**Background**

Interior doors in homes are often left open or slammed. We want a surface-mounted overhead door closer for the pull side of hinged doors up to 850 mm wide and 40 kg. A joiner or a careful householder fits it with 5 mm wood screws. We cast, machine and press door hardware, and plan 100,000 a year at a middle price, so production cost matters.

**Goals**

- Shut and latch the door unaided, with the moments of EN 1154 power size 2 on a frame flush with the door: 13 to 18 N m over the last 4 degrees, at least 4 N m at 90 degrees and 3 N m elsewhere. Opening takes at most 36 N m up to 60 degrees.
- Let the door open to at least 135 degrees beside a flush wall.
- Give separate speed settings for the main swing and the final part, which takes over between 10 and 20 degrees from shut.
- A main swing set to 6 s from 90 degrees at room temperature must stay between 3 and 12 s from 0 to 50 °C without resetting.
- Suit left-hand and right-hand doors with one version.

**Constraints**

- Frame faces vary in depth against the door by 30 mm in all. The fitter must be able to take this up on site.
- People will push the door shut. A steady 70 N at the handle, 800 mm from the hinge, must not break anything or stop the closer working.
- Life: 200,000 openings without failure or a leak.
- The part on the door is at most 200 mm long and stands out at most 70 mm. With the door shut, nothing stands out more than 280 mm.
- Mass with any filling: at most 1.5 kg.
- Our works cannot swage tube, and has no shot peening, casting impregnation or leak testing.

The designer's answer:

**What the door asks of the spring**

The moments pull in opposite directions. The latch needs 13 N m or more, yet at 90 degrees 4 N m is enough, and up to 60 degrees a hand must not meet more than 36 N m. A spring acting evenly on the door would be wasteful, because it gets stronger as the door opens. I need a linkage that multiplies the spring near the frame and lets go of it further out.

The second load case is a person pushing the door shut faster than the damping allows. That load, not the spring, sizes the shaft, arms and housing.

**Two arms instead of a sliding arm**

A single arm running in a track on the frame is neater. With the shaft 160 mm from the hinge and a 217 mm arm, it turns the shaft only 160/217 + 1 = 1.7 times as fast as the shut door. My spring gives 3.3 N m at the shaft, so the door would get 5.8 N m before friction.

Two jointed arms, 217 and 224 mm between pivots, turn the shaft 6.2 times as fast at the same place. That gives 20.8 N m before friction. The ratio falls to 0.93 at 90 degrees and 0.70 at 150. The price is an elbow that stands 249 mm out from the shut door.

**Where the shaft stands**

The shaft's distance from the hinge sets the ratio. With this spring, 120 mm gives 4.9 and only 12.3 N m at 75% efficiency, which is too weak. At 200 mm the ratio is 7.5, and 85% efficiency gives 21 N m, which is too strong. I choose 160 mm. The housing then clears a flush wall to 151 degrees. I lay out the travel for 150 rather than 135, so that a door pushed past its stop does not run the mechanism out. The closer itself does not limit the opening; the door needs a stop.

**Rack, pinion and spring**

The shaft carries a 12-tooth pinion, module 1.25, with a pitch radius of 7.5 mm. A profile shift of 0.4 avoids the undercut that 12 teeth would otherwise have. Its 207.5 degrees of turn at 150 degrees of door move the rack piston 27.2 mm.

The spring sits inside the piston, which saves length: 69.5 mm of its 111 mm is guided there. It has 3.8 mm wire, 22.2 mm outside diameter and 17.5 working coils. The force is 445 N shut and 975 N at 150 degrees, where it is still 9.4 mm clear of solid.

**Oil and two speeds**

Oil sets the speed. The piston runs in a 30 mm bore with 0.03 mm of play and seals by that fit. A check ball in its head lets oil through as the door opens. On the way back the oil must pass one of two needle valves.

The piston switches between them. Its head has covered the sweep port at 15 degrees, and from 19 degrees the rack's last gap has begun to open the latch valve's outlet, so the door is never locked between the two. Each needle has a short V-notch. A long narrow gap would follow the oil's viscosity much more closely.

**When someone pushes**

A relief ball in the piston lifts at 60 bar: 6 N/mm² on its 1.9 mm seat is 17 N, the force of its spring. On the bore, 60 bar is 4,240 N. Less 848 N of spring at 90 degrees, times 7.5 mm, that is 25 N m on the shaft. With flow and friction I estimate 34 N m, and 1,100 N along the forearm; both are to be tested.

**One housing for both hands**

A shaft with one free end would save a sleeve and its seals, but need two housings. Mine comes out at both sides. Turned over, the closer fits the other hand, and a polypropylene cap covers the unused end.

The housing is die-cast A380 aluminium. Its back is cored out, with 2 degrees of draft, to keep the walls even. The wall over the piston is at least 3 mm. Behind the plug's thread at the pressure end it narrows to 2 mm, where the hoop stress is 6 × 16 / 2 = 48 MPa. The bores are machined and the piston bore is finished to H6. Oil passages are straight drillings, closed with pressed steel balls.

**Processes for the rest**

- *Turned:* the C45 piston has its rack cut, then hardened, and its outside ground. The 16MnCr5 shaft is hobbed and case-hardened; its journals lie below the tooth roots, so the hob runs out freely. Steel sleeves and brass valves come from bar. The end plugs are cast, with thread and groove turned.
- *Pressed:* the main arm is 5 mm S355, the eyes 2 mm S355 and the shoe 1.5 mm DC01. One thickness each suits strip tooling.
- *Forearm:* an M8 rod with a rolled thread screws into a tube and is locked by a nut. Without swaging, I use a thick tube, 12.7 × 2.9 mm, whose 6.9 mm bore can be tapped directly and whose neck is turned.
- *Moulded:* both pivot bushes are acetal. The elbow's snaps over a stud, so the fitter needs no tool there.
- *Bought:* O-rings, sintered bronze bushes, thrust washers, balls, spring pin, rivets, screws, washer and nut. The O-rings on plugs, sleeves and valves are squeezed 20%, 0.3 of 1.5 mm.

**Order of assembly**

Press the gallery balls into the housing. Fit the check and relief valves to the piston and slide it in. Lower in the shaft with its square held at the set angle, then add thrust washers, sleeves and speed valves. Close the valve end. Put in the oil, spring and spring seat, and drive the second plug home in a fixture that squeezes the spring. The forearm is riveted to the shoe in the works. On site the fitter screws on the housing, fixes the main arm, snaps the elbow together, screws on the shoe, adds the cap and sets both speeds.

**Check against the brief**

- *Last 4 degrees, 13 to 18 N m:* not yet shown. On a flush frame I calculate 14.7 to 17.7 N m for 75 to 85% efficiency, but that range is a guess, and 87% would give 18.1. The upper margin is thin; a frame set back 10 mm brings it to about 18.1 even at 85%. Friction must be measured, and the spring's force and tolerance set to suit, before release.
- *90 degrees and elsewhere:* met, 4.5 N m at 90 and 3.8 at 150, at 75%; the limits are 4 and 3.
- *Opening effort:* met, 20.8 / 0.75 = 28 N m, against 36.
- *135 degrees:* met, 150.
- *Separate speeds, handover at 10 to 20 degrees:* met, 15.
- *Swing time over temperature:* to be tested. I estimate 9.4 s at −5 °C and 4.3 s at 55 °C. At the tolerance limits piston play reaches 0.052 mm, which adds leakage past the valves.
- *Both hands:* met.
- *Frame depth, 30 mm:* met, 21 + 10 = 31 mm. The forearm goes 21 mm shorter, to the end of the tapping, and 10 mm longer, with 13 mm of thread left. Set longer still on a flush frame, the piston would shut off the latch port. So the room must come at the short end: the tube is tapped 44 mm deep, as 42 would give only 19 + 10 = 29 mm.
- *70 N push:* to be tested. The main arm is the weak spot. The load line passes 35 mm above its hub, so 1,100 N gives 38 N m there. In a hub 24 mm wide, the steel beside the square hole would yield through at 33 N m. The clamped shaft shares the load, but I would still expect about 1 mm of permanent set at the elbow. For a push that comes every day that is too weak, so the hub is 30 mm wide. It carries (30 − 9) × 5² / 4 × 355 = 47 N m and costs a few grams and a wider blank. Its surface still yields from two thirds of that, 31 N m, so repeated pushes must show whether it cracks at the square hole.
- *200,000 openings without failure or a leak:* to be tested. The spring reaches 960 MPa at 90 degrees and 1,100 at 150 (8FD/πd³ × 1.32), so it needs peened valve-spring wire. Peening, impregnation and leak testing are bought in.
- *Housing size:* met, 176 mm long over the feet (limit 200) and 61 mm deep (limit 70).
- *Projection:* met, 249 mm of the 280 allowed.
- *Mass:* met, about 1.3 kg of at most 1.5.
- *Fixing with 5 mm wood screws:* four in the door and two in the frame, but the door screws' hold is open. A hard push pulls the housing outward with 1,100 N, 84 mm above its lower edge: 92 N m, on screws that sit 22 mm deep. Their pull-out has to be calculated for the door's wood, and longer screws chosen if it falls short.
- *Production cost at 100,000 a year:* not costed; the parts and the bought-in peening, impregnation and leak testing have to be priced before release. Masking the paint at the arm's and shoe's fits is handling that more play could save at the riveted pins. The arm's square has to stay bare and close, or it would knock its screw loose as pushes reverse the load.

design.py (build123d, millimetres) builds the pieces and their assembly, and ends with product, the parts list, where each made piece names the folder of its shop programs. Its other words: bodies: what moves as one, the first standing still; joins: how the copies of a body hold; joints: a tree, each at 0 in the pose drawn; holds_by: the pair that keeps a setting, or hand, or load; stops: copies that meet at the end of a range; loops: pins that close a linkage; couples: gears, screws, belts and cables; springs: their two ends; order: each copy with the way it comes from, and how far; show: about six seconds of the product at work; stands: false if it is held, hung or bolted down; mounted: what a wall, door or bench holds; set: formed after fitting; comes_out: pulls right out; hosted: borne by the machine named in part_of; part_of: the larger machine; yearly: how many are made in a year; spec: the ratings, loads, sizes and flows of such a product; tolerances: datums, sizes and fits that matter, by piece. Part 1 of 2:

FILE: design.py
"""Overhead hydraulic door closer, size 2: mounted on the pull side, door shut."""
from math import acos, atan2, cos, degrees, hypot, pi, radians, sin, sqrt, tan

from build123d import *


# Body: x stands out from the door, y runs toward the hinges
BODY_L, BODY_H, BODY_D = 144, 40, 61
CHAMFER_X, CHAMFER_Z, SEAM, EDGE_R = 13.5, 10, 0.5, 0.8
FOOT_L, FOOT_TIP_H, FOOT_ROOT_T, FOOT_TIP_T, FOOT_R, FOOT_BLEND = 16, 29, 8.4, 7.6, 3, 2
FIX_PITCH, FIX_ROWS, FIX_HOLE, FIX_SEAT, FIX_HEAD = 162, 19, 5.5, 7.6, 10  # for 5 mm countersunk wood screws
FIX_SINK = FIX_HEAD + 2 * (FOOT_ROOT_T - FIX_SEAT)
BORE_X, SHAFT_X = 42, 21
BORE = 30
END, TOP, SEAM_X = BODY_L / 2, BODY_H / 2, BODY_D - CHAMFER_X
POCKET_DRAFT, POCKET_R, BACK_Y, BACK_Z, BOSS_Y, RIB_X = 2, 1, END - 3.5, TOP - 3, 12.5, 11  # the back is cored out
POCKETS = [(-BACK_Y, BACK_Y, -BACK_Z, BACK_Z, 7), (-BACK_Y, -BOSS_Y, -BACK_Z, BACK_Z, 23), (BOSS_Y, BACK_Y, -BACK_Z, BACK_Z, RIB_X),
           (BOSS_Y, 38, -3.2, BACK_Z, 15), (BOSS_Y, 23, -BACK_Z, BACK_Z, 15), (BOSS_Y, 63, -3.2, 3.2, 24),
           *[(y0, y1, *sorted((s * z, s * BACK_Z)), 27) for s in (-1, 1) for y0, y1, z in ((-BACK_Y, -BOSS_Y, 11), (BOSS_Y, 62.5, 11), (55, BACK_Y, 12.2))]]  # y0, y1, z0, z1, depth

# Plugs and sleeves: fine threads, with an O-ring in the thread relief
PITCH, CORD, GLAND_W, GLAND_DEPTH, SEAL_STEP = 1, 1.5, 2.2, 1.2, 0.6
LEAD_L, LEAD_ANGLE = 1.1, 30  # each seal bore opens with a cone that is wider than its O-ring
LEAD, GLAND_END, LAND_STEP = LEAD_L * tan(radians(LEAD_ANGLE)), LEAD_L + GLAND_W, SEAL_STEP - 0.15
PLUG_D, PLUG_RECESS, SOCKET_AF, SOCKET_DEPTH, SOCKET_DRAFT = 35, 35.3, 22, 5, 4.5  # the socket takes a 21 mm key down to its floor
PLUG_THREAD, PLUG_FLANGE, PLUG_L, PLUG_TAP = 32, 4, 12.5, 14  # M32 x 1
CUP_D, CUP_DRAFT, PAD_Z, PAD_D, PAD_H = 26.4, 0.5, 8.5, 16, 0.3  # the plug's hollow, with a pad that turns on the spring seat
SLEEVE_D, SLEEVE_FLANGE, SPOT_D, SEAT_Z = 31, 2, 32, TOP - 0.5
SLEEVE_THREAD, SLEEVE_IN, SLEEVE_OUT, SLEEVE_TAP = 22, 8, 5.5, 9.5  # M22 x 1
RIM_D, RIM_NECK, RIM_Z, SPANNER_PCD, SPANNER_HOLE, SPANNER_DEPTH = 28.8, 27.7, 4, 21, 3, 2.5
JOURNAL, BUSH_D, SEAL_CORD, SEAL_BORE, SEAL_W, LIP_BORE = 12, 16, 2, 15.2, 2.7, 12.4  # ISO 2795 bush 12 x 16 x 8
THRUST_D, THRUST_T = 18, 1  # DIN 988 ring 12 x 18 x 1 between the teeth and each bush

# Pinion shaft and rack piston
MODULE, TEETH, SHIFT, TOPPING, BACKLASH, PRESSURE_ANGLE = 1.25, 12, 0.4, 0.15, 0.08, 20
RUN_FIT, END_FLOAT, SQUARE, SQUARE_CORNERS, ARM_SCREW, SHAFT_TAP, SHAFT_DRILL = 0.04, 0.5, 9, 11.6, 6, 10, 12.5
PITCH_R, TOOTH_PITCH = MODULE * TEETH / 2, pi * MODULE
TIP_R, ROOT_R = PITCH_R + MODULE * (1 + SHIFT) - TOPPING, PITCH_R - MODULE * (1.25 - SHIFT)
GEAR_Z = SEAT_Z - SLEEVE_IN - THRUST_T - END_FLOAT / 2
RACK_LINE = BORE_X - SHAFT_X - PITCH_R - SHIFT * MODULE
RACK_GAPS = [i * TOOTH_PITCH for i in range(-5, 10)]  # the rack runs out at the skirt's end
PISTON_D = BORE - 0.03  # seals by its fit
SKIRT, FLAT_END, FLOOR, HEAD, NOSE, NOSE_D = -20, 39, 49.5, 52, 58.5, 24  # along the piston from the shaft, door shut
SPRING_BORE, SPRING_OFFSET, SPRING_LEAD = 23, 1.8, 1  # off centre, to leave metal under the rack
SPRING_D, SPRING_WIRE, SPRING_COILS, SPRING_FREE = 22.2, 3.8, 17.5, 133.5  # 445 N shut, 975 N open
SPRING_SEAT_D, SPRING_SEAT_T, SPIGOT_D, SPIGOT_H = 26, 2, 14, 4  # holds the spring's foot in line with the piston's bore
SPRING_FOOT, SPRING_MOUTH = PAD_Z + SPRING_SEAT_T - END, SPRING_BORE + 2 * SPRING_LEAD * tan(radians(LEAD_ANGLE))
SPRING_L = FLOOR - SPRING_FOOT
POINT = tan(radians(31))  # height of a drill's point over its radius

# Check valve, along the piston's nose: it lets the oil through while the door opens
BALL_X, BALL_D, BALL_POCKET, BALL_SEAT, BALL_LIFT = 6, 4, 5, 3, 1
BALL_PIN, BALL_PIN_L, BALL_PIN_Z = 2, 8, 56.2
BALL_Z = BALL_PIN_Z - BALL_PIN / 2 - BALL_LIFT - BALL_D / 2
BALL_POCKET_Z = BALL_Z - sqrt(BALL_D**2 - BALL_SEAT**2) / 2 + POINT * (BALL_POCKET - BALL_SEAT) / 2

# Relief valve, across the nose: it opens at 60 bar, when the open door is forced shut with 24 N m
RELIEF_Z, RELIEF_BALL, RELIEF_SEAT, RELIEF_POCKET, RELIEF_DRAIN, RELIEF_LIFT = 55, 3.5, 1.9, 4.2, 3, 0.4
RELIEF_SCREW, RELIEF_SCREW_L, RELIEF_SCREW_Y, RELIEF_TAP = 5, 5, 6.5, 7.5  # M5
RELIEF_SPRING_D, RELIEF_WIRE, RELIEF_COILS, RELIEF_L, RELIEF_FREE = 3.8, 0.6, 9, 10, 13.8  # 17 N
RELIEF_Y = RELIEF_SCREW_Y - RELIEF_L - sqrt(RELIEF_BALL**2 - (RELIEF_SPRING_D - 2 * RELIEF_WIRE) ** 2) / 2
RELIEF_SEAT_Y = RELIEF_Y - sqrt(RELIEF_BALL**2 - RELIEF_SEAT**2) / 2
RELIEF_POCKET_Y = RELIEF_SEAT_Y + POINT * (RELIEF_POCKET - RELIEF_SEAT) / 2

# Speed valves: depths from the far end face. The sweep gallery drains into the pinion's chamber until the piston's head
# covers its inlet, at 15 degrees. The latch gallery's outlet lies under the piston until the rack uncovers it, at 19 degrees.
VALVE_X, VALVE_Z, VALVE_BORE, VALVE_BORE_DEPTH, VALVE_THREAD, VALVE_PITCH, VALVE_TAP = 19, 7, 8, 8, 6, 0.5, 17.5  # M6 x 0.5
CHAMBER, CHAMBER_DEPTH, THROAT, THROAT_L, GALLERY = VALVE_THREAD - VALVE_PITCH, 32.5, 4.6, 5, 4.5
VALVES = [(VALVE_Z, 62.5, 0.75), (-VALVE_Z, 45.5, 1.5)]  # z, gallery's depth, needle's lift: 6 s of sweep, 1.1 s of latch
PORTS = [(41.5, VALVE_Z), (53, -VALVE_Z), (28, -VALVE_Z)]  # y, z of sweep inlet, latch inlet and latch outlet
PORT, PORT_BALL, PORT_SEAT, PORT_SEAT_DEPTH = 2.5, 3, 2.95, 3.5
VALVE_SUNK, VALVE_HEAD, VALVE_GROOVE, VALVE_RELIEF, VALVE_THREAD_END = 2, 5.5, 2.4, 1.5, 14.5  # sunk when shut
# The needle fits the throat, and its shoulder shuts it. The oil passes a tapered V-notch, 0.2 (sweep) or 0.4 (latch) deep at the throat's edge as set:
# so short a throttle passes dirt and feels the oil's viscosity little. The sweep takes 9.4 s at -5 C and 4.3 s at 55 C.
STEM, NEEDLE_D, NEEDLE_L, SHOULDER_L, NOTCH_SLOPE, SLOT_W, SLOT_DEPTH = 5, THROAT - 0.03, 3.5, 0.4, 0.3, 1.5, 1.4
SEAT_DEPTH = CHAMBER_DEPTH + POINT * (CHAMBER - THROAT) / 2
VALVE_L = SEAT_DEPTH - VALVE_SUNK + SHOULDER_L * (THROAT - NEEDLE_D) / (STEM - NEEDLE_D) + NEEDLE_L

# Cap
CAP_D, CAP_TIP, CAP_SKIRT, CAP_H, CAP_GAP, DIMPLE, DIMPLE_DEPTH = 31.5, 15, 5.5, 14, 0.2, 7, 0.6
CAP_WALL, LUGS, LUG_ARC, LUG_GRIP = 1.2, 3, 20, 0.3  # a thin skirt, so that fingers pull it off

# Main arm and elbow
ARM_L, ARM_W, ARM_T, ARM_ANGLE = 217, 19, 5, -2.5
ARM_END, ARM_END_R, ARM_END_ANGLE, ARM_CORNER = 11.5, 12, 25, 4
ARM_APEX = ARM_END + ARM_END_R / cos(radians(ARM_END_ANGLE)) - ARM_END_R
ARM_SIDE_END = ARM_APEX - ARM_W / 2 * tan(radians(ARM_END_ANGLE))
CRANK_X, CRANK_RISE, CRANK_ANGLE, CRANK_R = 17.5, 14.5, 70, 4
ARM_Z, ARM_SQUARE = 27, 9.05
HUB_W = 30  # the arm is wider round its square hole, and narrows through its first bend
HUB_SIDE_END = ARM_APEX - HUB_W / 2 * tan(radians(ARM_END_ANGLE))
HUB_X = CRANK_X - CRANK_RISE / tan(radians(CRANK_ANGLE)) - (CRANK_R + ARM_T) * tan(radians(CRANK_ANGLE / 2))
SHAFT_END = ARM_Z + ARM_T - 0.5
PIVOT, PIVOT_HOLE, STUD_HEAD, STUD_HEAD_H = 7, 7.1, 10, 1.5
COLLAR, COLLAR_H = 13, 3.5
EYE_BORE, EYE_T, EYE_H, EYE_BEND_R, EYE_STRAIGHT, EYE_CLIP, EYE_CORNER, RIVET_X = 12, 2, 11, 2, 2.1, 2.8, 1, 17.5
EYE_FLANGE, EYE_FLANGE_H = 15.5, 2
EYE_BUSH_BORE = 7.2
# Four fingers of the elbow's bush catch under the stud's knob: 30 N presses the joint together, 100 N prises it apart.
# Heights from the stud's collar
BEARING_H, FINGER_ROOT, FINGER_TIP, FINGERS, FINGER_T, FINGER_SLIT, FINGER_ROOM = 8, 9, 14, 4, 1, 1.2, 10.1
KNOB, KNOB_NECK, KNOB_NECK_H, KNOB_H, CATCH = 6, 4.9, 2.9, 2, 0.45
RIVET, RIVET_HOLE = 4, 4.1

# Forearm: lengths from each piece's rivet
ROD_THREAD, ROD_D, ROD_PLAIN = 8, 7.14, 21  # M8 rolled on 9/32 inch wire, its pitch diameter
ROD_END = 94  # inside the tube
TUBE_D, NECK_D, NECK_L, NECK_CONE, TUBE_MOUTH, NUT_H = 12.7, 10.5, 14, 3, 118, 4
TUBE_WALL, TUBE_TAP = 2.9, 44
TUBE_SLIT = 0.1  # the bore closes to a slit where the flat begins
TONGUE_END, ROD_TONGUE_L, TUBE_TONGUE_L = -6.5, 12, 13
TUBE_TONGUE_H = 14.5  # the tube's flat is trimmed to this height, which leaves both its folds closed
ROD_TONGUE, TUBE_TONGUE = 0.4 * ROD_D, 2 * TUBE_WALL
ROD_FLAT, TUBE_FLAT = 1.96 * ROD_D, pi * (TUBE_D - TUBE_WALL) / 2 + TUBE_WALL  # the rod's flat stays as wide as it spreads

# Shoe and door
SHOE_L, SHOE_H, SHOE_T, SHOE_BEND_R, SHOE_END_H, SHOE_PIN_X, SHOE_NOSE_R = 58, 16.5, 1.5, 1, 4, 15, 6.5
SHOE_PITCH, SHOE_SLOT, SHOE_SLOT_L = 44, 5.2, 10
PIN_TAIL, PIN_HOLLOW, PIN_RIM, PIN_RIM_H = 6, 4.6, 7.6, 0.7
PIN_HEAD, PIN_HEAD_H, PIN_HOLLOW_DEPTH = 10, 1.4, 4
SHOE_Y, SHOE_Z = -31.5, 98.5
# The door shuts with 16 N m after friction, and the body stays clear of a flush wall to 151 degrees
HINGE_X, HINGE_Y, DOOR_OPEN = 6, 160, 150

BODY_Z = SEAT_Z + SLEEVE_FLANGE + CAP_GAP + CAP_H
ARM_TOP = BODY_Z + ARM_Z + CRANK_RISE + ARM_T
ELBOW_Z = ARM_TOP + COLLAR_H + EYE_H / 2
SHOE_EYE_Z = SHOE_Z + EYE_FLANGE_H / 2
ELBOW = (SHAFT_X + ARM_L * cos(radians(ARM_ANGLE)), ARM_L * sin(radians(ARM_ANGLE)))
SHOE_PIN = (SHOE_PIN_X, SHOE_Y)
FOREARM_L = hypot(ELBOW[0] - SHOE_PIN[0], ELBOW[1] - SHOE_PIN[1])
FOREARM_ANGLE = degrees(atan2(ELBOW[1] - SHOE_PIN[1], ELBOW[0] - SHOE_PIN[0]))
FOREARM_TILT = degrees(atan2(SHOE_EYE_Z - ELBOW_Z, FOREARM_L - 2 * RIVET_X))
FIXINGS = [(y * FIX_PITCH / 2, z * FIX_ROWS / 2) for y in (-1, 1) for z in (-1, 1)]
UP, DOWN = (Align.CENTER, Align.CENTER, Align.MIN), (Align.CENTER, Align.CENTER, Align.MAX)


def section(points, plane=Plane.XY):
    """Half section of a round piece, from (diameter, height) points about the plane's normal."""
    return Face(Wire.make_polygon([plane.from_local_coords((d / 2, 0, z)) for d, z in dict.fromkeys(points)]))


def stepped(points, plane):
    """A stepped hole under the plane, from (diameter, height) points."""
    return Solid.revolve(section([(0, points[0][1]), *points, (0, points[-1][1])], plane), 360, Axis(plane.origin, plane.z_dir))


def port_profile(thread, top, tap_depth):
    """Seal bore and fine thread for a plug or sleeve, from the face that its flange bears on."""
    seal, floor = thread + SEAL_STEP, top - GLAND_END - 0.2
    return [(seal + 2 * LEAD, top), (seal, top - LEAD_L), (seal, floor), (thread, floor), (thread, -tap_depth), (thread - PITCH, -tap_depth)]


def gland(thread):
    return thread + SEAL_STEP - 2 * GLAND_DEPTH


def gland_profile(thread, top):
    """From the thread of a plug or sleeve to its flange: the O-ring's groove, and a land that keeps the ring past the lead-in."""
    return [(thread, top - GLAND_END), (gland(thread), top - GLAND_END), (gland(thread), top - LEAD_L), (thread + LAND_STEP, top - LEAD_L), (thread + LAND_STEP, top)]


def make_pocket(y0, y1, z0, z1, depth):
    with BuildPart() as pocket:
        with BuildSketch(Plane.YZ), Locations(((y0 + y1) / 2, (z0 + z1) / 2)):
            Rectangle(y1 - y0, z1 - z0)
        extrude(amount=depth, taper=POCKET_DRAFT)
        fillet([e for e in pocket.edges() if e.center().X > 0.1], POCKET_R)
    return pocket.part


def make_body_shell():
    """The body's outside and its cored back, without holes."""
    pockets = [make_pocket(*p) for p in POCKETS]
    with BuildPart() as shell:
        with BuildSketch(Plane.XZ):
            Polygon((0, -TOP), (SEAM_X, -TOP), (BODY_D, CHAMFER_Z - TOP), (BODY_D, TOP - CHAMFER_Z), (SEAM_X, TOP), (0, TOP), align=None)
        extrude(amount=END, both=True)
        fillet([e for e in shell.edges() if e.center().X > 0.1 and abs(e.center().X - SEAM_X) > 0.1], EDGE_R)
        with Locations((SEAM_X, 0, TOP), (SEAM_X, 0, -TOP)):
            Box(CHAMFER_X, BODY_L, 2 * SEAM, align=(Align.MIN, Align.CENTER, Align.CENTER), mode=Mode.SUBTRACT)
        with BuildPart() as foot:
            with BuildSketch(Plane.YZ) as plan:
                Polygon((END - EDGE_R, -TOP), (END + FOOT_L, -FOOT_TIP_H / 2), (END + FOOT_L, FOOT_TIP_H / 2), (END - EDGE_R, TOP), align=None)
                fillet(plan.vertices().group_by(Axis.X)[-1], FOOT_R)
            extrude(amount=2 * FOOT_ROOT_T)
            split(bisect_by=Plane((FOOT_ROOT_T, END, 0), z_dir=(FOOT_L, FOOT_ROOT_T - FOOT_TIP_T, 0)), keep=Keep.BOTTOM)
            fillet([e for e in foot.faces().sort_by(Axis.X)[-1].edges() if e.center().Y > END], EDGE_R)
            with BuildSketch(), Locations((FOOT_ROOT_T - 0.2, END)):
                Rectangle(FOOT_BLEND, FOOT_BLEND, align=Align.MIN)
                with Locations((FOOT_BLEND, FOOT_BLEND)):
                    Circle(FOOT_BLEND, mode=Mode.SUBTRACT)
            extrude(amount=TOP - 2 * EDGE_R, both=True)
        mirror(foot.part, Plane.XZ)
        add(pockets, mode=Mode.SUBTRACT)
    return shell.part


def make_body():
    shell = make_body_shell()
    with BuildPart() as body:
        add(shell)
        with Locations(Plane.XZ * Pos(BORE_X, 0)):
            Cylinder(BORE / 2, BODY_L, mode=Mode.SUBTRACT)
        for side in (-1, 1):
            end, face = Plane((BORE_X, side * END, 0), z_dir=(0, side, 0)), Plane((SHAFT_X, 0, side * SEAT_Z), z_dir=(0, 0, side))
            add(stepped([(PLUG_RECESS, 0), (PLUG_RECESS, -PLUG_FLANGE), *port_profile(PLUG_THREAD, -PLUG_FLANGE, PLUG_TAP),
                         (PLUG_THREAD - PITCH, -PLUG_TAP - 2 * PITCH)], end), mode=Mode.SUBTRACT)
            add(stepped([(SPOT_D, TOP - SEAT_Z), (SPOT_D, 0), *port_profile(SLEEVE_THREAD, 0, SLEEVE_TAP), (SLEEVE_THREAD - PITCH, -SEAT_Z)], face), mode=Mode.SUBTRACT)
        for z, depth, _ in VALVES:  # valve bore, seat and gallery
            step = VALVE_BORE_DEPTH + POINT * (VALVE_BORE - VALVE_THREAD) / 2
            add(stepped([(VALVE_BORE + 2 * LEAD, 0), (VALVE_BORE, -LEAD_L), (VALVE_BORE, -VALVE_BORE_DEPTH), (VALVE_THREAD, -step),
                         (VALVE_THREAD, -VALVE_TAP), (CHAMBER, -VALVE_TAP), (CHAMBER, -CHAMBER_DEPTH), (THROAT, -SEAT_DEPTH),
                         (THROAT, -CHAMBER_DEPTH - THROAT_L), (GALLERY, -CHAMBER_DEPTH - THROAT_L - POINT * (THROAT - GALLERY) / 2),
                         (GALLERY, -depth), (0, -depth - POINT * GALLERY / 2)], Plane((VALVE_X, END, z), z_dir=(0, 1, 0))), mode=Mode.SUBTRACT)
        for y, z in PORTS:  # drilled from the back through a gallery into the cylinder, and plugged with a ball
            add(stepped([(PORT_SEAT, 0), (PORT_SEAT, -PORT_SEAT_DEPTH), (PORT, -PORT_SEAT_DEPTH - POINT * (PORT_SEAT - PORT) / 2), (PORT, RIB_X - BORE_X)],
                        Plane((RIB_X, y, z), z_dir=(-1, 0, 0))), mode=Mode.SUBTRACT)
        with Locations(Plane.YZ.offset(FOOT_ROOT_T)), Locations(*FIXINGS):
            CounterSinkHole(FIX_HOLE / 2, FIX_SINK / 2, FOOT_ROOT_T, 90)
    return body.part


PLUG_CUP = [(0, -PAD_Z), (PAD_D, -PAD_Z), (PAD_D + 4 * PAD_H, PAD_H - PAD_Z), (CUP_D - 2 * PAD_H, PAD_H - PAD_Z), (CUP_D, -PAD_Z), (CUP_D + CUP_DRAFT, -PLUG_L)]
PLUG_NOSE = [(PLUG_THREAD - 1.4, -PLUG_L), (PLUG_THREAD, 0.7 - PLUG_L)]
PLUG_RIM = [(PLUG_D, -PLUG_FLANGE), (PLUG_D, 0.3 - PLUG_FLANGE), (PLUG_D - 0.3, 0), (0, 0)]


def make_socket():
    with BuildPart() as socket:
        with BuildSketch():
            RegularPolygon(SOCKET_AF / 2, 6, major_radius=False)
        extrude(amount=-SOCKET_DEPTH, taper=SOCKET_DRAFT)
        fillet([e for e in socket.edges() if e.center().Z < -0.1], 0.8)
    return socket.part


def make_plug():
    socket = make_socket()
    with BuildPart() as plug:
        revolve(section([*PLUG_CUP, *PLUG_NOSE, *gland_profile(PLUG_THREAD, -PLUG_FLANGE), *PLUG_RIM]))
        add(socket, mode=Mode.SUBTRACT)
    return plug.part


def make_spring_seat():
    with BuildPart() as seat:
        Cylinder(SPRING_SEAT_D / 2, SPRING_SEAT_T, align=UP)
        with Locations((SPRING_OFFSET, 0, SPRING_SEAT_T)):
            Cylinder(SPIGOT_D / 2, SPIGOT_H, align=UP)
    return seat.part


SLEEVE_NOSE = [(SLEEVE_THREAD - 1.4, -SLEEVE_IN), (SLEEVE_THREAD, 0.7 - SLEEVE_IN)]
SLEEVE_RIM = [(RIM_NECK + 0.2, SLEEVE_OUT), (RIM_D, SLEEVE_OUT - 1.1), (RIM_D, RIM_Z)]
SLEEVE_BORE = [(BUSH_D + 0.6, -SLEEVE_IN), (BUSH_D, 0.5 - SLEEVE_IN), (BUSH_D, 0), (SEAL_BORE, 0), (SEAL_BORE, SEAL_W), (LIP_BORE, SEAL_W), (LIP_BORE, SLEEVE_OUT)]


def make_sleeve():
    with BuildPart() as sleeve:
        revolve(section([*SLEEVE_NOSE, *gland_profile(SLEEVE_THREAD, 0), (SLEEVE_D, 0), (SLEEVE_D, SLEEVE_FLANGE),
                         (RIM_NECK, SLEEVE_FLANGE), (RIM_NECK, RIM_Z), *SLEEVE_RIM[::-1], *SLEEVE_BORE[::-1]]))
        with Locations((0, 0, SLEEVE_OUT)), PolarLocations(SPANNER_PCD / 2, 2):
            Hole(SPANNER_HOLE / 2, SPANNER_DEPTH)
    return sleeve.part


def shaft_end(journal):
    return [(SQUARE_CORNERS - 1, SHAFT_END), (SQUARE_CORNERS, SHAFT_END - 0.5), (SQUARE_CORNERS, ARM_Z - 0.2), (journal, ARM_Z - 0.9), (journal, GEAR_Z)]

def make_pinion_shaft():
    base_r, alpha = PITCH_R * cos(radians(PRESSURE_ANGLE)), radians(PRESSURE_ANGLE)
    half = (TOOTH_PITCH / 2 + 2 * SHIFT * MODULE * tan(alpha) - BACKLASH) / (2 * PITCH_R) + tan(alpha) - alpha
    radii = [base_r + (TIP_R - base_r) * (i / 6) ** 2 for i in range(7)]
    flank = [(r, half - tan(acos(base_r / r)) + acos(base_r / r)) for r in radii]
    xy = lambda r, a: (r * cos(a), r * sin(a))
    with BuildPart() as shaft:
        with BuildSketch():
            with BuildLine():
                for mid in (2 * pi * i / TEETH for i in range(TEETH)):
                    rise, fall = [xy(r, mid - a) for r, a in flank], [xy(r, mid + a) for r, a in flank]
                    Spline(rise)
                    ThreePointArc(rise[-1], xy(TIP_R, mid), fall[-1])
                    Spline(fall)
                    ThreePointArc(fall[0], xy(ROOT_R, mid + pi / TEETH), xy(base_r, mid + 2 * pi / TEETH - half))
            make_face()
        extrude(amount=GEAR_Z)
        revolve(section([(0, SHAFT_END), *shaft_end(JOURNAL - RUN_FIT), (0, GEAR_Z)]))
        with BuildSketch(Plane.XY.offset(ARM_Z)):
            Circle(JOURNAL)
            Rectangle(SQUARE, SQUARE, mode=Mode.SUBTRACT)
        extrude(amount=ARM_T, mode=Mode.SUBTRACT)
        add(stepped([(ARM_SCREW, 0), (ARM_SCREW, -SHAFT_TAP), (ARM_SCREW - PITCH, -SHAFT_TAP), (ARM_SCREW - PITCH, -SHAFT_DRILL),
                     (0, -SHAFT_DRILL - POINT * (ARM_SCREW - PITCH) / 2)], Plane.XY.offset(SHAFT_END)), mode=Mode.SUBTRACT)
        mirror(about=Plane.XY)
    return shaft.part


def make_piston():
    slope, tip, root = tan(radians(PRESSURE_ANGLE)), RACK_LINE + MODULE, RACK_LINE - 1.25 * MODULE
    gap = lambda x: TOOTH_PITCH / 4 + BACKLASH / 2 + (x - RACK_LINE) * slope
    with BuildPart() as piston:
        revolve(section([(0, SKIRT), (PISTON_D - 1, SKIRT), (PISTON_D, SKIRT + 0.5), (PISTON_D, HEAD - 0.5), (PISTON_D - 1, HEAD),
                         (NOSE_D, HEAD), (NOSE_D, NOSE - 0.5), (NOSE_D - 1, NOSE), (0, NOSE)]))
        with BuildSketch(Plane.XZ):
            Polygon((-BORE, SKIRT), (-tip, SKIRT), (-tip, FLAT_END), (-BORE, FLAT_END), align=None)
            with Locations(*[(0, z) for z in RACK_GAPS]):
                Polygon((-tip, -gap(tip)), (-root, -gap(root)), (-root, gap(root)), (-tip, gap(tip)), align=None)
        extrude(amount=BORE, both=True, mode=Mode.SUBTRACT)
        add(stepped([(SPRING_MOUTH, SKIRT), (SPRING_BORE, SKIRT + SPRING_LEAD), (SPRING_BORE, FLOOR)], Plane((SPRING_OFFSET, 0, 0))), mode=Mode.SUBTRACT)
        add(stepped([(BALL_POCKET, NOSE), (BALL_POCKET, BALL_POCKET_Z), (BALL_SEAT, BALL_POCKET_Z - POINT * (BALL_POCKET - BALL_SEAT) / 2), (BALL_SEAT, FLOOR)],
                    Plane((BALL_X, 0, 0))), mode=Mode.SUBTRACT)
        with Locations(Plane.YZ.offset(BALL_X) * Pos(0, BALL_PIN_Z)):
            Cylinder(BALL_PIN / 2, NOSE_D / 2, align=UP, mode=Mode.SUBTRACT)
        rim = NOSE_D / 2
        add(stepped([(RELIEF_SCREW, rim), (RELIEF_SCREW, rim - RELIEF_TAP), (RELIEF_POCKET, rim - RELIEF_TAP), (RELIEF_POCKET, RELIEF_POCKET_Y),
                     (RELIEF_SEAT, RELIEF_SEAT_Y), (RELIEF_SEAT, -rim)], Plane((0, 0, RELIEF_Z), z_dir=(0, 1, 0))), mode=Mode.SUBTRACT)
        with Locations((0, 0, FLOOR)):
            Cylinder(RELIEF_DRAIN / 2, RELIEF_Z - FLOOR, align=UP, mode=Mode.SUBTRACT)
    return piston.part


VALVE_HEAD_D, VALVE_NECK, VALVE_GROOVE_W = VALVE_BORE - 0.15, VALVE_THREAD - 0.8, 2
NEEDLE = [(NEEDLE_D - 0.6, -VALVE_L), (NEEDLE_D, 0.5 - VALVE_L), (NEEDLE_D, NEEDLE_L - VALVE_L), (STEM, NEEDLE_L + SHOULDER_L - VALVE_L),
          (STEM, -VALVE_THREAD_END), (VALVE_THREAD, VALVE_PITCH - VALVE_THREAD_END)]
VALVE_SHOULDER = [(VALVE_HEAD_D - 0.6, -VALVE_HEAD), (VALVE_HEAD_D, 0.3 - VALVE_HEAD)]


def make_valve():
    groove, relief = VALVE_BORE - 2 * GLAND_DEPTH, -VALVE_HEAD - VALVE_RELIEF
    with BuildPart() as valve:
        revolve(section([(0, -VALVE_L), *NEEDLE, (VALVE_THREAD, relief), (VALVE_NECK, relief), (VALVE_NECK, -VALVE_HEAD), *VALVE_SHOULDER,
                         (VALVE_HEAD_D, -VALVE_GROOVE - VALVE_GROOVE_W), (groove, -VALVE_GROOVE - VALVE_GROOVE_W), (groove, -VALVE_GROOVE),
                         (VALVE_HEAD_D, -VALVE_GROOVE), (VALVE_HEAD_D, 0), (0, 0)]))
        Box(VALVE_BORE, SLOT_W, SLOT_DEPTH, align=DOWN, mode=Mode.SUBTRACT)
        with BuildSketch(Plane.XY.offset(NEEDLE_L - VALVE_L)), Locations((NEEDLE_D / 2, 0)):
            Polygon((0, 0), (NEEDLE_D, -NEEDLE_D), (NEEDLE_D, NEEDLE_D), align=None)
        extrude(amount=2 * NEEDLE_L, dir=(-NOTCH_SLOPE, 0, -1), mode=Mode.SUBTRACT)
    return valve.part


def make_cap():
    """Three lugs, ramped both ways, snap under the sleeve's rim."""
    inside, rim, crest = CAP_D - 2 * CAP_WALL, RIM_Z - SLEEVE_FLANGE - CAP_GAP, RIM_D - 2 * LUG_GRIP
    with BuildPart() as cap:
        revolve(section([(CAP_D, 0), (CAP_D - 0.3, CAP_SKIRT), (CAP_TIP, CAP_H), (DIMPLE, CAP_H), (0, CAP_H - DIMPLE_DEPTH), (0, CAP_H - DIMPLE_DEPTH - CAP_WALL),
                         (DIMPLE, CAP_H - CAP_WALL), (CAP_TIP - 1, CAP_H - CAP_WALL), (inside - 0.1, CAP_SKIRT - 0.6), (inside, 0)]))
        fillet([e for e in cap.edges().filter_by(GeomType.CIRCLE) if e.radius in (CAP_TIP / 2, (CAP_D - 0.3) / 2)], 1.5)
        lug = revolve(section([(inside + 0.1, 0), (crest, rim - 0.8), (crest, rim - 0.6), (inside + 0.1, rim + 0.25)]), revolution_arc=LUG_ARC, mode=Mode.PRIVATE)
        with PolarLocations(0, LUGS):
            add(lug)
    return cap.part


def make_arm_outline():
    """The main arm's cut edge, which stands square to the strip: bar, hub, and the taper between them."""
    with BuildPart() as outline:
        with BuildSketch() as plan:
            Polygon((0, -ARM_W / 2), (ARM_L + ARM_SIDE_END, -ARM_W / 2), (ARM_L + ARM_APEX, 0), (ARM_L + ARM_SIDE_END, ARM_W / 2), (0, ARM_W / 2), align=None)
            Polygon((-ARM_APEX, 0), (-HUB_SIDE_END, -HUB_W / 2), (HUB_X, -HUB_W / 2), (HUB_X, HUB_W / 2), (-HUB_SIDE_END, HUB_W / 2), align=None)
            fillet([v for v in plan.vertices() if abs(v.Y) > 1 and not 0 < v.X < ARM_L], ARM_CORNER)
            fillet(plan.vertices().group_by(Axis.X)[0] + plan.vertices().group_by(Axis.X)[-1], ARM_END_R)
        extrude(amount=CRANK_RISE + ARM_T)
        for share in (0, 0.25, 0.5, 0.75, 1):
            with BuildSketch(Pos(HUB_X, 0, CRANK_R + ARM_T) * Rot(0, -share * CRANK_ANGLE, 0) * Plane.YZ.location), Locations((0, -CRANK_R - ARM_T / 2)):
                Rectangle(HUB_W - share * (HUB_W - ARM_W), ARM_T + 2)
        loft()
    return outline.part


def make_main_arm():
    """Origin on the shaft's axis, in the underside."""
    outline = make_arm_outline()
    foot_x, lean = CRANK_X - CRANK_RISE / tan(radians(CRANK_ANGLE)), ARM_T * tan(radians(CRANK_ANGLE / 2))
    with BuildPart() as arm:
        with BuildSketch(Plane.XZ) as side:
            Polygon((-ARM_APEX, 0), (foot_x, 0), (CRANK_X, CRANK_RISE), (ARM_L + ARM_APEX, CRANK_RISE), (ARM_L + ARM_APEX, CRANK_RISE + ARM_T),
                    (CRANK_X - lean, CRANK_RISE + ARM_T), (foot_x - lean, ARM_T), (-ARM_APEX, ARM_T), align=None)
            for x, r in ((foot_x, CRANK_R + ARM_T), (CRANK_X, CRANK_R), (CRANK_X - lean, CRANK_R + ARM_T), (foot_x - lean, CRANK_R)):
                fillet([v for v in side.vertices() if abs(v.X - x) < 1e-6], r)
        extrude(amount=ARM_W, both=True)
        add(outline, mode=Mode.INTERSECT)
        Box(ARM_SQUARE, ARM_SQUARE, ARM_T, align=UP, mode=Mode.SUBTRACT)
        with Locations((ARM_L, 0, CRANK_RISE + ARM_T)):
            Hole(PIVOT_HOLE / 2)
    return arm.part


KNOB_Z = COLLAR_H + FINGER_TIP + CATCH + 0.1
STUD_BLANK = [(PIVOT, 0), (COLLAR, 0), (COLLAR, COLLAR_H), (PIVOT, COLLAR_H), (PIVOT, COLLAR_H + BEARING_H - 0.3), (KNOB, COLLAR_H + FINGER_ROOT - 0.4),
              (KNOB, KNOB_Z + 0.4), (KNOB_NECK, KNOB_Z + KNOB_H), (0, KNOB_Z + KNOB_H)]


def make_stud():
    """Origin in the arm's top face; the tail is riveted under the arm."""
    with BuildPart() as stud:
        revolve(section([(0, -ARM_T - STUD_HEAD_H), (STUD_HEAD, -ARM_T - STUD_HEAD_H), (STUD_HEAD, -ARM_T), (PIVOT, -ARM_T), *STUD_BLANK]))
        fillet(stud.edges().filter_by(GeomType.CIRCLE).sort_by(Axis.Z)[0], STUD_HEAD_H - 0.1)
        with BuildSketch(Plane.XY.offset(KNOB_Z)):
            Circle(PIVOT)
            Circle(KNOB_NECK / 2, mode=Mode.SUBTRACT)
        extrude(amount=-KNOB_NECK_H, mode=Mode.SUBTRACT)
    return stud.part


def eye_turn(gap):
    """The angle through which each leg of an eye turns away from its ring."""
    reach, rise = EYE_BORE / 2 + EYE_T + EYE_BEND_R, gap / 2 + EYE_T + EYE_BEND_R
    return degrees(acos(rise / hypot(reach, EYE_STRAIGHT)) - atan2(EYE_STRAIGHT, reach))


def eye_leg(gap):
    """Where the straight part of each leg begins."""
    turn = radians(eye_turn(gap))
    return (EYE_BORE / 2 + EYE_T + EYE_BEND_R) * sin(turn) + EYE_STRAIGHT * cos(turn)


def make_eye(gap):
    """A strip wrapped round the pivot, its legs along x on both sides of a tongue."""
    turn, ring = eye_turn(gap), (EYE_BORE + EYE_T) / 2
    with BuildPart() as eye:
        with BuildSketch():
            with BuildLine():
                wrap = JernArc((-ring, 0), (0, 1), ring, -90 - turn)
                straight = Line(wrap @ 1, wrap @ 1 + (wrap % 1) * EYE_STRAIGHT)
                bend = JernArc(straight @ 1, straight % 1, EYE_BEND_R + EYE_T / 2, turn)
                Line(bend @ 1, (RIVET_X + EYE_H, (gap + EYE_T) / 2))
                mirror(about=Plane.XZ)
            trace(line_width=EYE_T)
        extrude(amount=EYE_H / 2, both=True)
        with BuildSketch(Plane.XZ) as side:
            with Locations((RIVET_X + EYE_H / 2, 0)):
                Rectangle(3 * RIVET_X, EYE_H, align=(Align.MAX, Align.CENTER))
            chamfer(side.vertices().group_by(Axis.X)[-1], EYE_CLIP)
            fillet(side.vertices(), EYE_CORNER)
            with Locations((RIVET_X, 0)):
                Circle(RIVET_HOLE / 2, mode=Mode.SUBTRACT)
        extrude(amount=EYE_BORE, both=True, mode=Mode.INTERSECT)
    return eye.part


def make_shoe_eye():
    return make_eye(ROD_TONGUE)


def make_elbow_eye():
    return make_eye(TUBE_TONGUE)


BUSH_TOP = EYE_H + EYE_FLANGE_H
BUSH_OUTSIDE = [(EYE_BUSH_BORE + 0.22, 1), (EYE_BUSH_BORE + 1.2, 0), (EYE_BORE - 0.9, 0), (EYE_BORE - 0.12, 0.4), (EYE_BORE + 0.08, EYE_H),
                (EYE_FLANGE, EYE_H), (EYE_FLANGE, BUSH_TOP - 0.8), (EYE_FLANGE - 1.6, BUSH_TOP)]
FINGER_BORE = KNOB - 2 * CATCH
FINGER_INSIDE = [(FINGER_BORE, FINGER_TIP), (KNOB + 0.2, FINGER_TIP - 2.2), (KNOB + 0.3, FINGER_ROOT - 0.2), (EYE_BUSH_BORE, BEARING_H)]


def make_eye_bush():
    with BuildPart() as bush:
        revolve(section([*BUSH_OUTSIDE, (EYE_BUSH_BORE, BUSH_TOP)]))
    return bush.part


def make_slits():
    with BuildPart() as slits:
        with BuildSketch(Plane.XY.offset(FINGER_ROOT)), PolarLocations(0, FINGERS // 2, angular_range=180):
            Rectangle(FINGER_ROOM - 0.6, FINGER_SLIT)
        extrude(amount=FINGER_TIP - FINGER_ROOT + 1, taper=-1)
    return slits.part


def make_elbow_bush():
    """The eye bush with a collet in its upper end; the fingers' tips are ramped."""
    slits = make_slits()
    with BuildPart() as bush:
        revolve(section([*BUSH_OUTSIDE, (FINGER_ROOM + 0.2, BUSH_TOP), (FINGER_ROOM, FINGER_ROOT), (KNOB + 0.3 + 2 * FINGER_T, FINGER_ROOT),
                         (KNOB + 1.5, FINGER_TIP + CATCH), (KNOB + 0.1, FINGER_TIP + CATCH), *FINGER_INSIDE]))
        add(slits, mode=Mode.SUBTRACT)
    return bush.part


def make_tongue(d, thick, wide, length):
    """The flattened end of the rod or tube; origin in the rivet's hole."""
    root = TONGUE_END + length
    with BuildPart() as tongue:
        with BuildSketch(Plane.YZ.offset(root)):
            Rectangle(thick, wide)
        with BuildSketch(Plane.YZ.offset(root + 1.2 * d)):
            Circle(d / 2)
        loft()
        extrude(tongue.faces().sort_by(Axis.X)[0], length)
        with Locations(Plane.XZ):
            Cylinder(RIVET_HOLE / 2, d, mode=Mode.SUBTRACT)
    return tongue.part


def make_rod():
    tongue, start = make_tongue(ROD_D, ROD_TONGUE, ROD_FLAT, ROD_TONGUE_L), TONGUE_END + ROD_TONGUE_L + 1.2 * ROD_D
    with BuildPart() as rod:
        revolve(section([(0, start), (ROD_D, start), (ROD_D, ROD_PLAIN), (ROD_THREAD, ROD_PLAIN), (ROD_THREAD, ROD_END), (0, ROD_END)], Plane.YZ), Axis.X)
        add(tongue)
    return rod.part


def make_tube():
    tongue, start = make_tongue(TUBE_D, TUBE_TONGUE, TUBE_FLAT, TUBE_TONGUE_L), TONGUE_END + TUBE_TONGUE_L + 1.2 * TUBE_D
    bore, neck = TUBE_D - 2 * TUBE_WALL, TUBE_MOUTH - NECK_L
    with BuildPart() as tube:
        revolve(section([(bore, start), (TUBE_D, start), (TUBE_D, neck - NECK_CONE), (NECK_D, neck), (NECK_D, TUBE_MOUTH), (ROD_THREAD, TUBE_MOUTH),
                         (ROD_THREAD, TUBE_MOUTH - TUBE_TAP), (bore, TUBE_MOUTH - TUBE_TAP)], Plane.YZ), Axis.X)
        add(tongue)
        with BuildSketch(Plane.YZ.offset(TONGUE_END + TUBE_TONGUE_L)):
            Rectangle(TUBE_SLIT, TUBE_FLAT - TUBE_TONGUE)
        with BuildSketch(Plane.YZ.offset(start)):
            Circle(bore / 2)
        loft(mode=Mode.SUBTRACT)
        Box(3 * TUBE_MOUTH, 2 * TUBE_D, TUBE_TONGUE_H, mode=Mode.INTERSECT)
    return tube.part


SHOE_SLOPE = atan2(SHOE_PIN_X - SHOE_END_H, SHOE_L / 2) + pi / 2 - acos(SHOE_NOSE_R / hypot(SHOE_L / 2, SHOE_PIN_X - SHOE_END_H))
SHOE_APEX = SHOE_PIN_X + SHOE_NOSE_R / cos(SHOE_SLOPE)


def make_shoe():
    """Origin in the middle of the face that lies on the frame."""
    with BuildPart() as shoe:
        with BuildSketch(Plane.XZ):
            RectangleRounded(2 * SHOE_APEX, SHOE_H, SHOE_BEND_R + SHOE_T, align=(Align.MIN, Align.CENTER))
            with Locations((SHOE_T, 0)):
                RectangleRounded(2 * SHOE_APEX, SHOE_H - 2 * SHOE_T, SHOE_BEND_R, align=(Align.MIN, Align.CENTER), mode=Mode.SUBTRACT)
        extrude(amount=SHOE_L / 2, both=True)
        with BuildSketch() as flange:
            Polygon((0, -SHOE_L / 2), (SHOE_END_H, -SHOE_L / 2), (SHOE_APEX, 0), (SHOE_END_H, SHOE_L / 2), (0, SHOE_L / 2), align=None)
            fillet(flange.vertices().group_by(Axis.X)[-1], SHOE_NOSE_R)
        extrude(amount=SHOE_H, both=True, mode=Mode.INTERSECT)
        with Locations((SHOE_PIN_X, 0, 0)):
            Cylinder(PIVOT_HOLE / 2, SHOE_H, align=UP, mode=Mode.SUBTRACT)
            Cylinder(PIN_TAIL / 2 + 0.05, SHOE_H, align=DOWN, mode=Mode.SUBTRACT)
        with BuildSketch(Plane.YZ), GridLocations(SHOE_PITCH, 0, 2, 1):
            SlotOverall(SHOE_SLOT_L, SHOE_SLOT)
        extrude(amount=SHOE_T, mode=Mode.SUBTRACT)
    return shoe.part


def make_shoe_pin():
    """A shoulder rivet; origin in the shoe's underside, where its hollow tail is rolled over."""
    with BuildPart() as pin:
        revolve(section([(0, SHOE_H + PIN_HEAD_H), (PIN_HEAD - 1, SHOE_H + PIN_HEAD_H), (PIN_HEAD, SHOE_H + PIN_HEAD_H - 0.5), (PIN_HEAD, SHOE_H), (PIVOT, SHOE_H),
                         (PIVOT, SHOE_T), (PIN_TAIL, SHOE_T), (PIN_TAIL, 0), (PIN_RIM, 0), (PIN_RIM, -PIN_RIM_H), (PIN_HOLLOW, -PIN_RIM_H),
                         (PIN_HOLLOW, PIN_HOLLOW_DEPTH), (0, PIN_HOLLOW_DEPTH)]))
        fillet(pin.edges().filter_by(GeomType.CIRCLE).group_by(Axis.Z)[0], 0.5)
    return pin.part


# Bought parts
def make_rivet(grip):
    """DIN 6791 semi-tubular rivet as set, about the middle of its grip."""
    z = grip / 2
    with BuildPart() as rivet:
        revolve(section([(0, z + 1.3), (5, z + 1.1), (8, z + 0.3), (8, z), (RIVET, z), (RIVET, -z), (6.2, -z), (6.2, -z - 0.7), (2.8, -z - 0.7), (2.8, 2 - z), (0, 2.6 - z)]))
        fillet(rivet.edges().filter_by(GeomType.CIRCLE).group_by(Axis.Z)[0], 0.6)
    return rivet.part


def make_screw(profile):
    """A screw with a cross recess in its head."""
    with BuildPart() as screw:
        revolve(section(profile))
        with BuildSketch(Plane.XZ) as wing:
            Polygon((-2.7, profile[0][1]), (-0.7, profile[0][1] - 2.4), (0.7, profile[0][1] - 2.4), (2.7, profile[0][1]), align=None)
        slot = extrude(amount=0.5, both=True, mode=Mode.SUBTRACT)
        add(slot, rotation=(0, 0, 90), mode=Mode.SUBTRACT)
    return screw.part


def make_ring(bore, outside, height):
    with BuildPart() as ring:
        Cylinder(outside / 2, height, align=UP)
        Hole(bore / 2)
    return ring.part


def make_o_ring(bore, cord):
    with BuildPart() as ring:
        Torus((bore + cord) / 2, cord / 2)
    return ring.part


def make_nut():
    with BuildPart() as nut:
        with BuildSketch():
            RegularPolygon(6.5, 6, major_radius=False)
        extrude(amount=NUT_H)
        revolve(section([(ROD_THREAD, 0), (13, 0), (15.2, 0.7), (15.2, NUT_H - 0.7), (13, NUT_H), (ROD_THREAD, NUT_H)]), mode=Mode.INTERSECT)
    return nut.part


def make_spring():
    return make_ring(SPRING_D - 2 * SPRING_WIRE, SPRING_D, SPRING_L + RACK_Y)

def make_relief_spring():
    return make_ring(RELIEF_SPRING_D - 2 * RELIEF_WIRE, RELIEF_SPRING_D, RELIEF_L)


def make_spring_pin():
    with BuildPart() as pin:
        Cylinder(BALL_PIN / 2, BALL_PIN_L, align=UP)
        Hole(BALL_PIN / 2 - 0.4)
        Box(0.2, BALL_PIN, BALL_PIN_L, align=(Align.CENTER, Align.MIN, Align.MIN), mode=Mode.SUBTRACT)
    return pin.part


def make_set_screw():
    with BuildPart() as screw:
        revolve(section([(0, 0), (RELIEF_SCREW, 0), (RELIEF_SCREW, 0.6 - RELIEF_SCREW_L), (RELIEF_SCREW - 1.2, -RELIEF_SCREW_L), (0, -RELIEF_SCREW_L)]))
        with BuildSketch():
            RegularPolygon(1.25, 6, major_radius=False)
        extrude(amount=-2, mode=Mode.SUBTRACT)
    return screw.part


RACK_Y = PITCH_R * radians(ARM_ANGLE)

if __name__ == "__main__":
    body = Pos(0, 0, BODY_Z)
    to_y, to_x = Rot(-90, 0, 0), Rot(0, 90, 0)
    ends = [body * Pos(BORE_X, s * END, 0) * Rot(-90 * s, 0, 0) * Rot(0, 0, 30) for s in (-1, 1)]
    faces = [body * Pos(SHAFT_X, 0, s * SEAT_Z) * Rot(90 - 90 * s, 0, 0) for s in (-1, 1)]
    valves = [body * Pos(VALVE_X, END - VALVE_SUNK + lift, z) * to_y for z, _, lift in VALVES]
    piston = body * Pos(BORE_X, RACK_Y, 0) * to_y
    relief = piston * Pos(0, 0, RELIEF_Z) * to_y
    shaft = body * Pos(SHAFT_X, 0, 0) * Rot(0, 0, ARM_ANGLE)
    stud = Pos(*ELBOW, ARM_TOP)
    shoe = Pos(0, SHOE_Y, SHOE_Z)
    shoe_eye = Pos(*SHOE_PIN, SHOE_EYE_Z) * Rot(0, 0, FOREARM_ANGLE)
    elbow_eye = Pos(*ELBOW, ELBOW_Z) * Rot(0, 0, FOREARM_ANGLE + 180)
    rod = shoe_eye * Pos(RIVET_X, 0, 0) * Rot(0, FOREARM_TILT, 0)
    tube = elbow_eye * Pos(RIVET_X, 0, 0) * Rot(0, -FOREARM_TILT, 0)
    plug, sleeve, valve = make_plug(), make_sleeve(), make_valve()
    door_screw = make_screw([(0, 0), (FIX_HEAD, 0), (5, -2.5), (5, -24), (0.4, -30), (0, -30)])
    frame_screw = make_screw([(0, 3.4), (6, 3.1), (10, 1.4), (10, 0), (5, 0), (5, -24), (0.4, -30), (0, -30)])
    arm_screw = make_screw([(0, 4.6), (7.3, 4.6), (12, 2), (12, 0), (6, 0), (6, -9.4), (4.8, -10), (0, -10)])
    assembly = Compound(children=[
        body * make_body(),  # Body-1
        *[at * plug for at in ends],  # End plug
        *[at * Pos(0, 0, -PLUG_FLANGE - LEAD_L - GLAND_W / 2) * make_o_ring(30, CORD) for at in ends],  # Plug seal
        *[at * sleeve for at in faces],  # Sleeve
        *[at * Pos(0, 0, -LEAD_L - GLAND_W / 2) * make_o_ring(20, CORD) for at in faces],  # Sleeve seal
        *[at * Pos(0, 0, SEAL_W / 2) * make_o_ring(11.5, SEAL_CORD) for at in faces],  # Shaft seal
        *[at * Pos(0, 0, -SLEEVE_IN) * make_ring(JOURNAL, BUSH_D + 0.04, SLEEVE_IN) for at in faces],  # Bush
        *[at * Pos(0, 0, -SLEEVE_IN - THRUST_T) * make_ring(JOURNAL + 0.1, THRUST_D, THRUST_T) for at in faces],  # Thrust washer
        faces[0] * Pos(0, 0, SLEEVE_FLANGE + CAP_GAP) * make_cap(),  # Cap-1
        *[at * valve for at in valves],  # Valve
        *[at * Pos(0, 0, -VALVE_GROOVE - 1) * make_o_ring(5.5, CORD) for at in valves],  # Valve seal
        *[body * Pos(RIB_X + 2, y, z) * Sphere(PORT_BALL / 2) for y, z in PORTS],  # Gallery plug
        piston * make_piston(),  # Piston-1
        piston * Pos(BALL_X, 0, BALL_Z) * Sphere(BALL_D / 2),  # Check ball-1
        piston * Pos(NOSE_D / 2 - BALL_PIN_L, 0, BALL_PIN_Z) * to_x * make_spring_pin(),  # Ball pin-1
        relief * Pos(0, 0, RELIEF_Y) * Sphere(RELIEF_BALL / 2),  # Relief ball-1
        relief * Pos(0, 0, RELIEF_SCREW_Y - RELIEF_L) * make_relief_spring(),  # Relief spring-1
        relief * Pos(0, 0, RELIEF_SCREW_Y + RELIEF_SCREW_L) * make_set_screw(),  # Relief screw with thread lock-1
        body * Pos(BORE_X + SPRING_OFFSET, SPRING_FOOT, 0) * to_y * make_spring(),  # Spring-1
        body * Pos(BORE_X, PAD_Z - END, 0) * to_y * make_spring_seat(),  # Spring seat-1
        shaft * make_pinion_shaft(),  # Pinion shaft-1
        shaft * Pos(0, 0, ARM_Z) * make_main_arm(),  # Main arm-1
        shaft * Pos(0, 0, ARM_Z + ARM_T) * make_ring(6.4, 12, 1.6),  # Arm washer-1
        shaft * Pos(0, 0, ARM_Z + ARM_T + 1.6) * arm_screw,  # Arm screw with thread lock-1
        stud * make_stud(),  # Elbow stud-1
        tube * make_tube(),  # Tube-1
        elbow_eye * make_elbow_eye(),  # Elbow eye-1
        elbow_eye * Pos(0, 0, -EYE_H / 2) * make_elbow_bush(),  # Elbow bush-1
        tube * to_y * make_rivet(TUBE_TONGUE + 2 * EYE_T),  # Elbow rivet-1
        tube * Pos(TUBE_MOUTH, 0, 0) * to_x * make_nut(),  # Lock nut-1
        rod * make_rod(),  # Rod-1
        shoe_eye * make_shoe_eye(),  # Shoe eye-1
        shoe_eye * Pos(0, 0, EYE_H / 2) * Rot(180, 0, 0) * make_eye_bush(),  # Eye bush-1
        rod * to_y * make_rivet(ROD_TONGUE + 2 * EYE_T),  # Shoe rivet-1
        shoe * make_shoe(),  # Shoe-1
        shoe * Pos(SHOE_PIN_X, 0, -SHOE_H / 2) * make_shoe_pin(),  # Shoe pin-1
        *[shoe * Pos(SHOE_T, s * SHOE_PITCH / 2, 0) * to_x * Rot(0, 0, 45) * frame_screw for s in (-1, 1)],  # Frame screw
        *[body * Pos(FIX_SEAT, y, z) * to_x * Rot(0, 0, 45) * door_screw for y, z in FIXINGS],  # Door screw
    ])

SHUT = {name: -360 * lift / VALVE_PITCH for name, (_, _, lift) in zip(("sweep valve", "latch valve"), VALVES)}
PAINT = "#c9cacb paint"
AXIS_Z, AXIS_Y = [0, 0, 1], [0, 1, 0]
ACROSS = [-sin(radians(FOREARM_ANGLE)), cos(radians(FOREARM_ANGLE)), 0]
ALONG = [cos(radians(FOREARM_ANGLE)), sin(radians(FOREARM_ANGLE)), -tan(radians(FOREARM_TILT))]
BACK = [-v for v in ALONG]


def thread(male, d, pitch, start, end):
    return {"male": male, "d": d, "pitch": pitch, "from": start, "to": end}


def put(copies, way, travel):
    return {"put": copies.split(", "), "from": way, "travel": travel}


def on_relief(y):
    return [BORE_X, RELIEF_Z + RACK_Y, BODY_Z - y]


def o_ring(size):
    return {"bought": f"ORING {size}", "material": "rubber NBR", "finish": "black rubber"}


product = {
    "name": "Overhead door closer",
    "yearly": 100000,
    "pieces": {
        "Body": {"folder": "body", "material": "aluminium A380", "finish": PAINT, "threads": [
            *[thread(False, PLUG_THREAD, PITCH, [BORE_X, s * (END - PLUG_FLANGE - GLAND_END), 0], [BORE_X, s * (END - PLUG_TAP), 0]) for s in (-1, 1)],
            *[thread(False, SLEEVE_THREAD, PITCH, [SHAFT_X, 0, s * (SEAT_Z - GLAND_END)], [SHAFT_X, 0, s * (SEAT_Z - SLEEVE_TAP)]) for s in (-1, 1)],
            *[thread(False, VALVE_THREAD, VALVE_PITCH, [VALVE_X, END - VALVE_BORE_DEPTH, z], [VALVE_X, END - VALVE_TAP, z]) for z, _, _ in VALVES]]},
        "End plug": {"folder": "end_plug", "material": "aluminium A380", "finish": PAINT,
                     "threads": [thread(True, PLUG_THREAD, PITCH, [0, 0, -PLUG_FLANGE - GLAND_END], [0, 0, -PLUG_L])]},
        "Sleeve": {"folder": "sleeve", "material": "free-cutting steel 11SMnPb30", "finish": "zinc steel",
                   "threads": [thread(True, SLEEVE_THREAD, PITCH, [0, 0, -GLAND_END], [0, 0, -SLEEVE_IN])]},
        "Valve": {"folder": "valve", "material": "brass C360", "finish": "brass",
                  "threads": [thread(True, VALVE_THREAD, VALVE_PITCH, [0, 0, -VALVE_HEAD - VALVE_RELIEF], [0, 0, -VALVE_THREAD_END])]},
        "Piston": {"folder": "piston", "material": "steel C45", "finish": "steel",
                   "threads": [thread(False, RELIEF_SCREW, 0.8, [0, NOSE_D / 2, RELIEF_Z], [0, NOSE_D / 2 - RELIEF_TAP, RELIEF_Z])]},
        "Pinion shaft": {"folder": "pinion_shaft", "material": "case-hardening steel 16MnCr5", "finish": "steel"},
        "Spring": {"folder": "spring", "material": "spring steel", "finish": "blackened steel"},  # of chrome-silicon valve-spring wire
        "Spring seat": {"folder": "spring_seat", "material": "sintered steel", "finish": "steel"},
        "Relief spring": {"folder": "relief_spring", "material": "spring steel", "finish": "steel"},
        "Cap": {"folder": "cap", "material": "PP", "finish": "#9a9c9a plastic"},
        # The arm and both eyes are of the cold-forming grade S355MC
        "Main arm": {"folder": "main_arm", "material": "structural steel S355", "finish": PAINT},
        "Elbow stud": {"folder": "elbow_stud", "material": "cold-heading steel C10C", "finish": "zinc steel", "set": True},
        "Eye bush": {"folder": "eye_bush", "material": "acetal (POM)", "finish": "#d4d5d6 plastic"},
        "Elbow bush": {"folder": "elbow_bush", "material": "acetal (POM)", "finish": "#d4d5d6 plastic"},
        "Elbow eye": {"folder": "elbow_eye", "material": "structural steel S355", "finish": PAINT},
        "Shoe eye": {"folder": "shoe_eye", "material": "structural steel S355", "finish": PAINT},
        "Tube": {"folder": "tube", "material": "mild steel S235", "finish": PAINT,
                 "threads": [thread(False, ROD_THREAD, 1.25, [TUBE_MOUTH, 0, 0], [TUBE_MOUTH - TUBE_TAP, 0, 0])]},
        "Rod": {"folder": "rod", "material": "mild steel S235", "finish": "zinc steel",
                "threads": [thread(True, ROD_THREAD, 1.25, [ROD_PLAIN, 0, 0], [ROD_END, 0, 0])]},
        "Shoe": {"folder": "shoe", "material": "steel DC01", "finish": PAINT},
        "Shoe pin": {"folder": "shoe_pin", "material": "cold-heading steel C10C", "finish": "zinc steel", "set": True},
        "Plug seal": o_ring("30x1.5"), "Sleeve seal": o_ring("20x1.5"), "Shaft seal": o_ring("11.5x2"), "Valve seal": o_ring("5.5x1.5"),
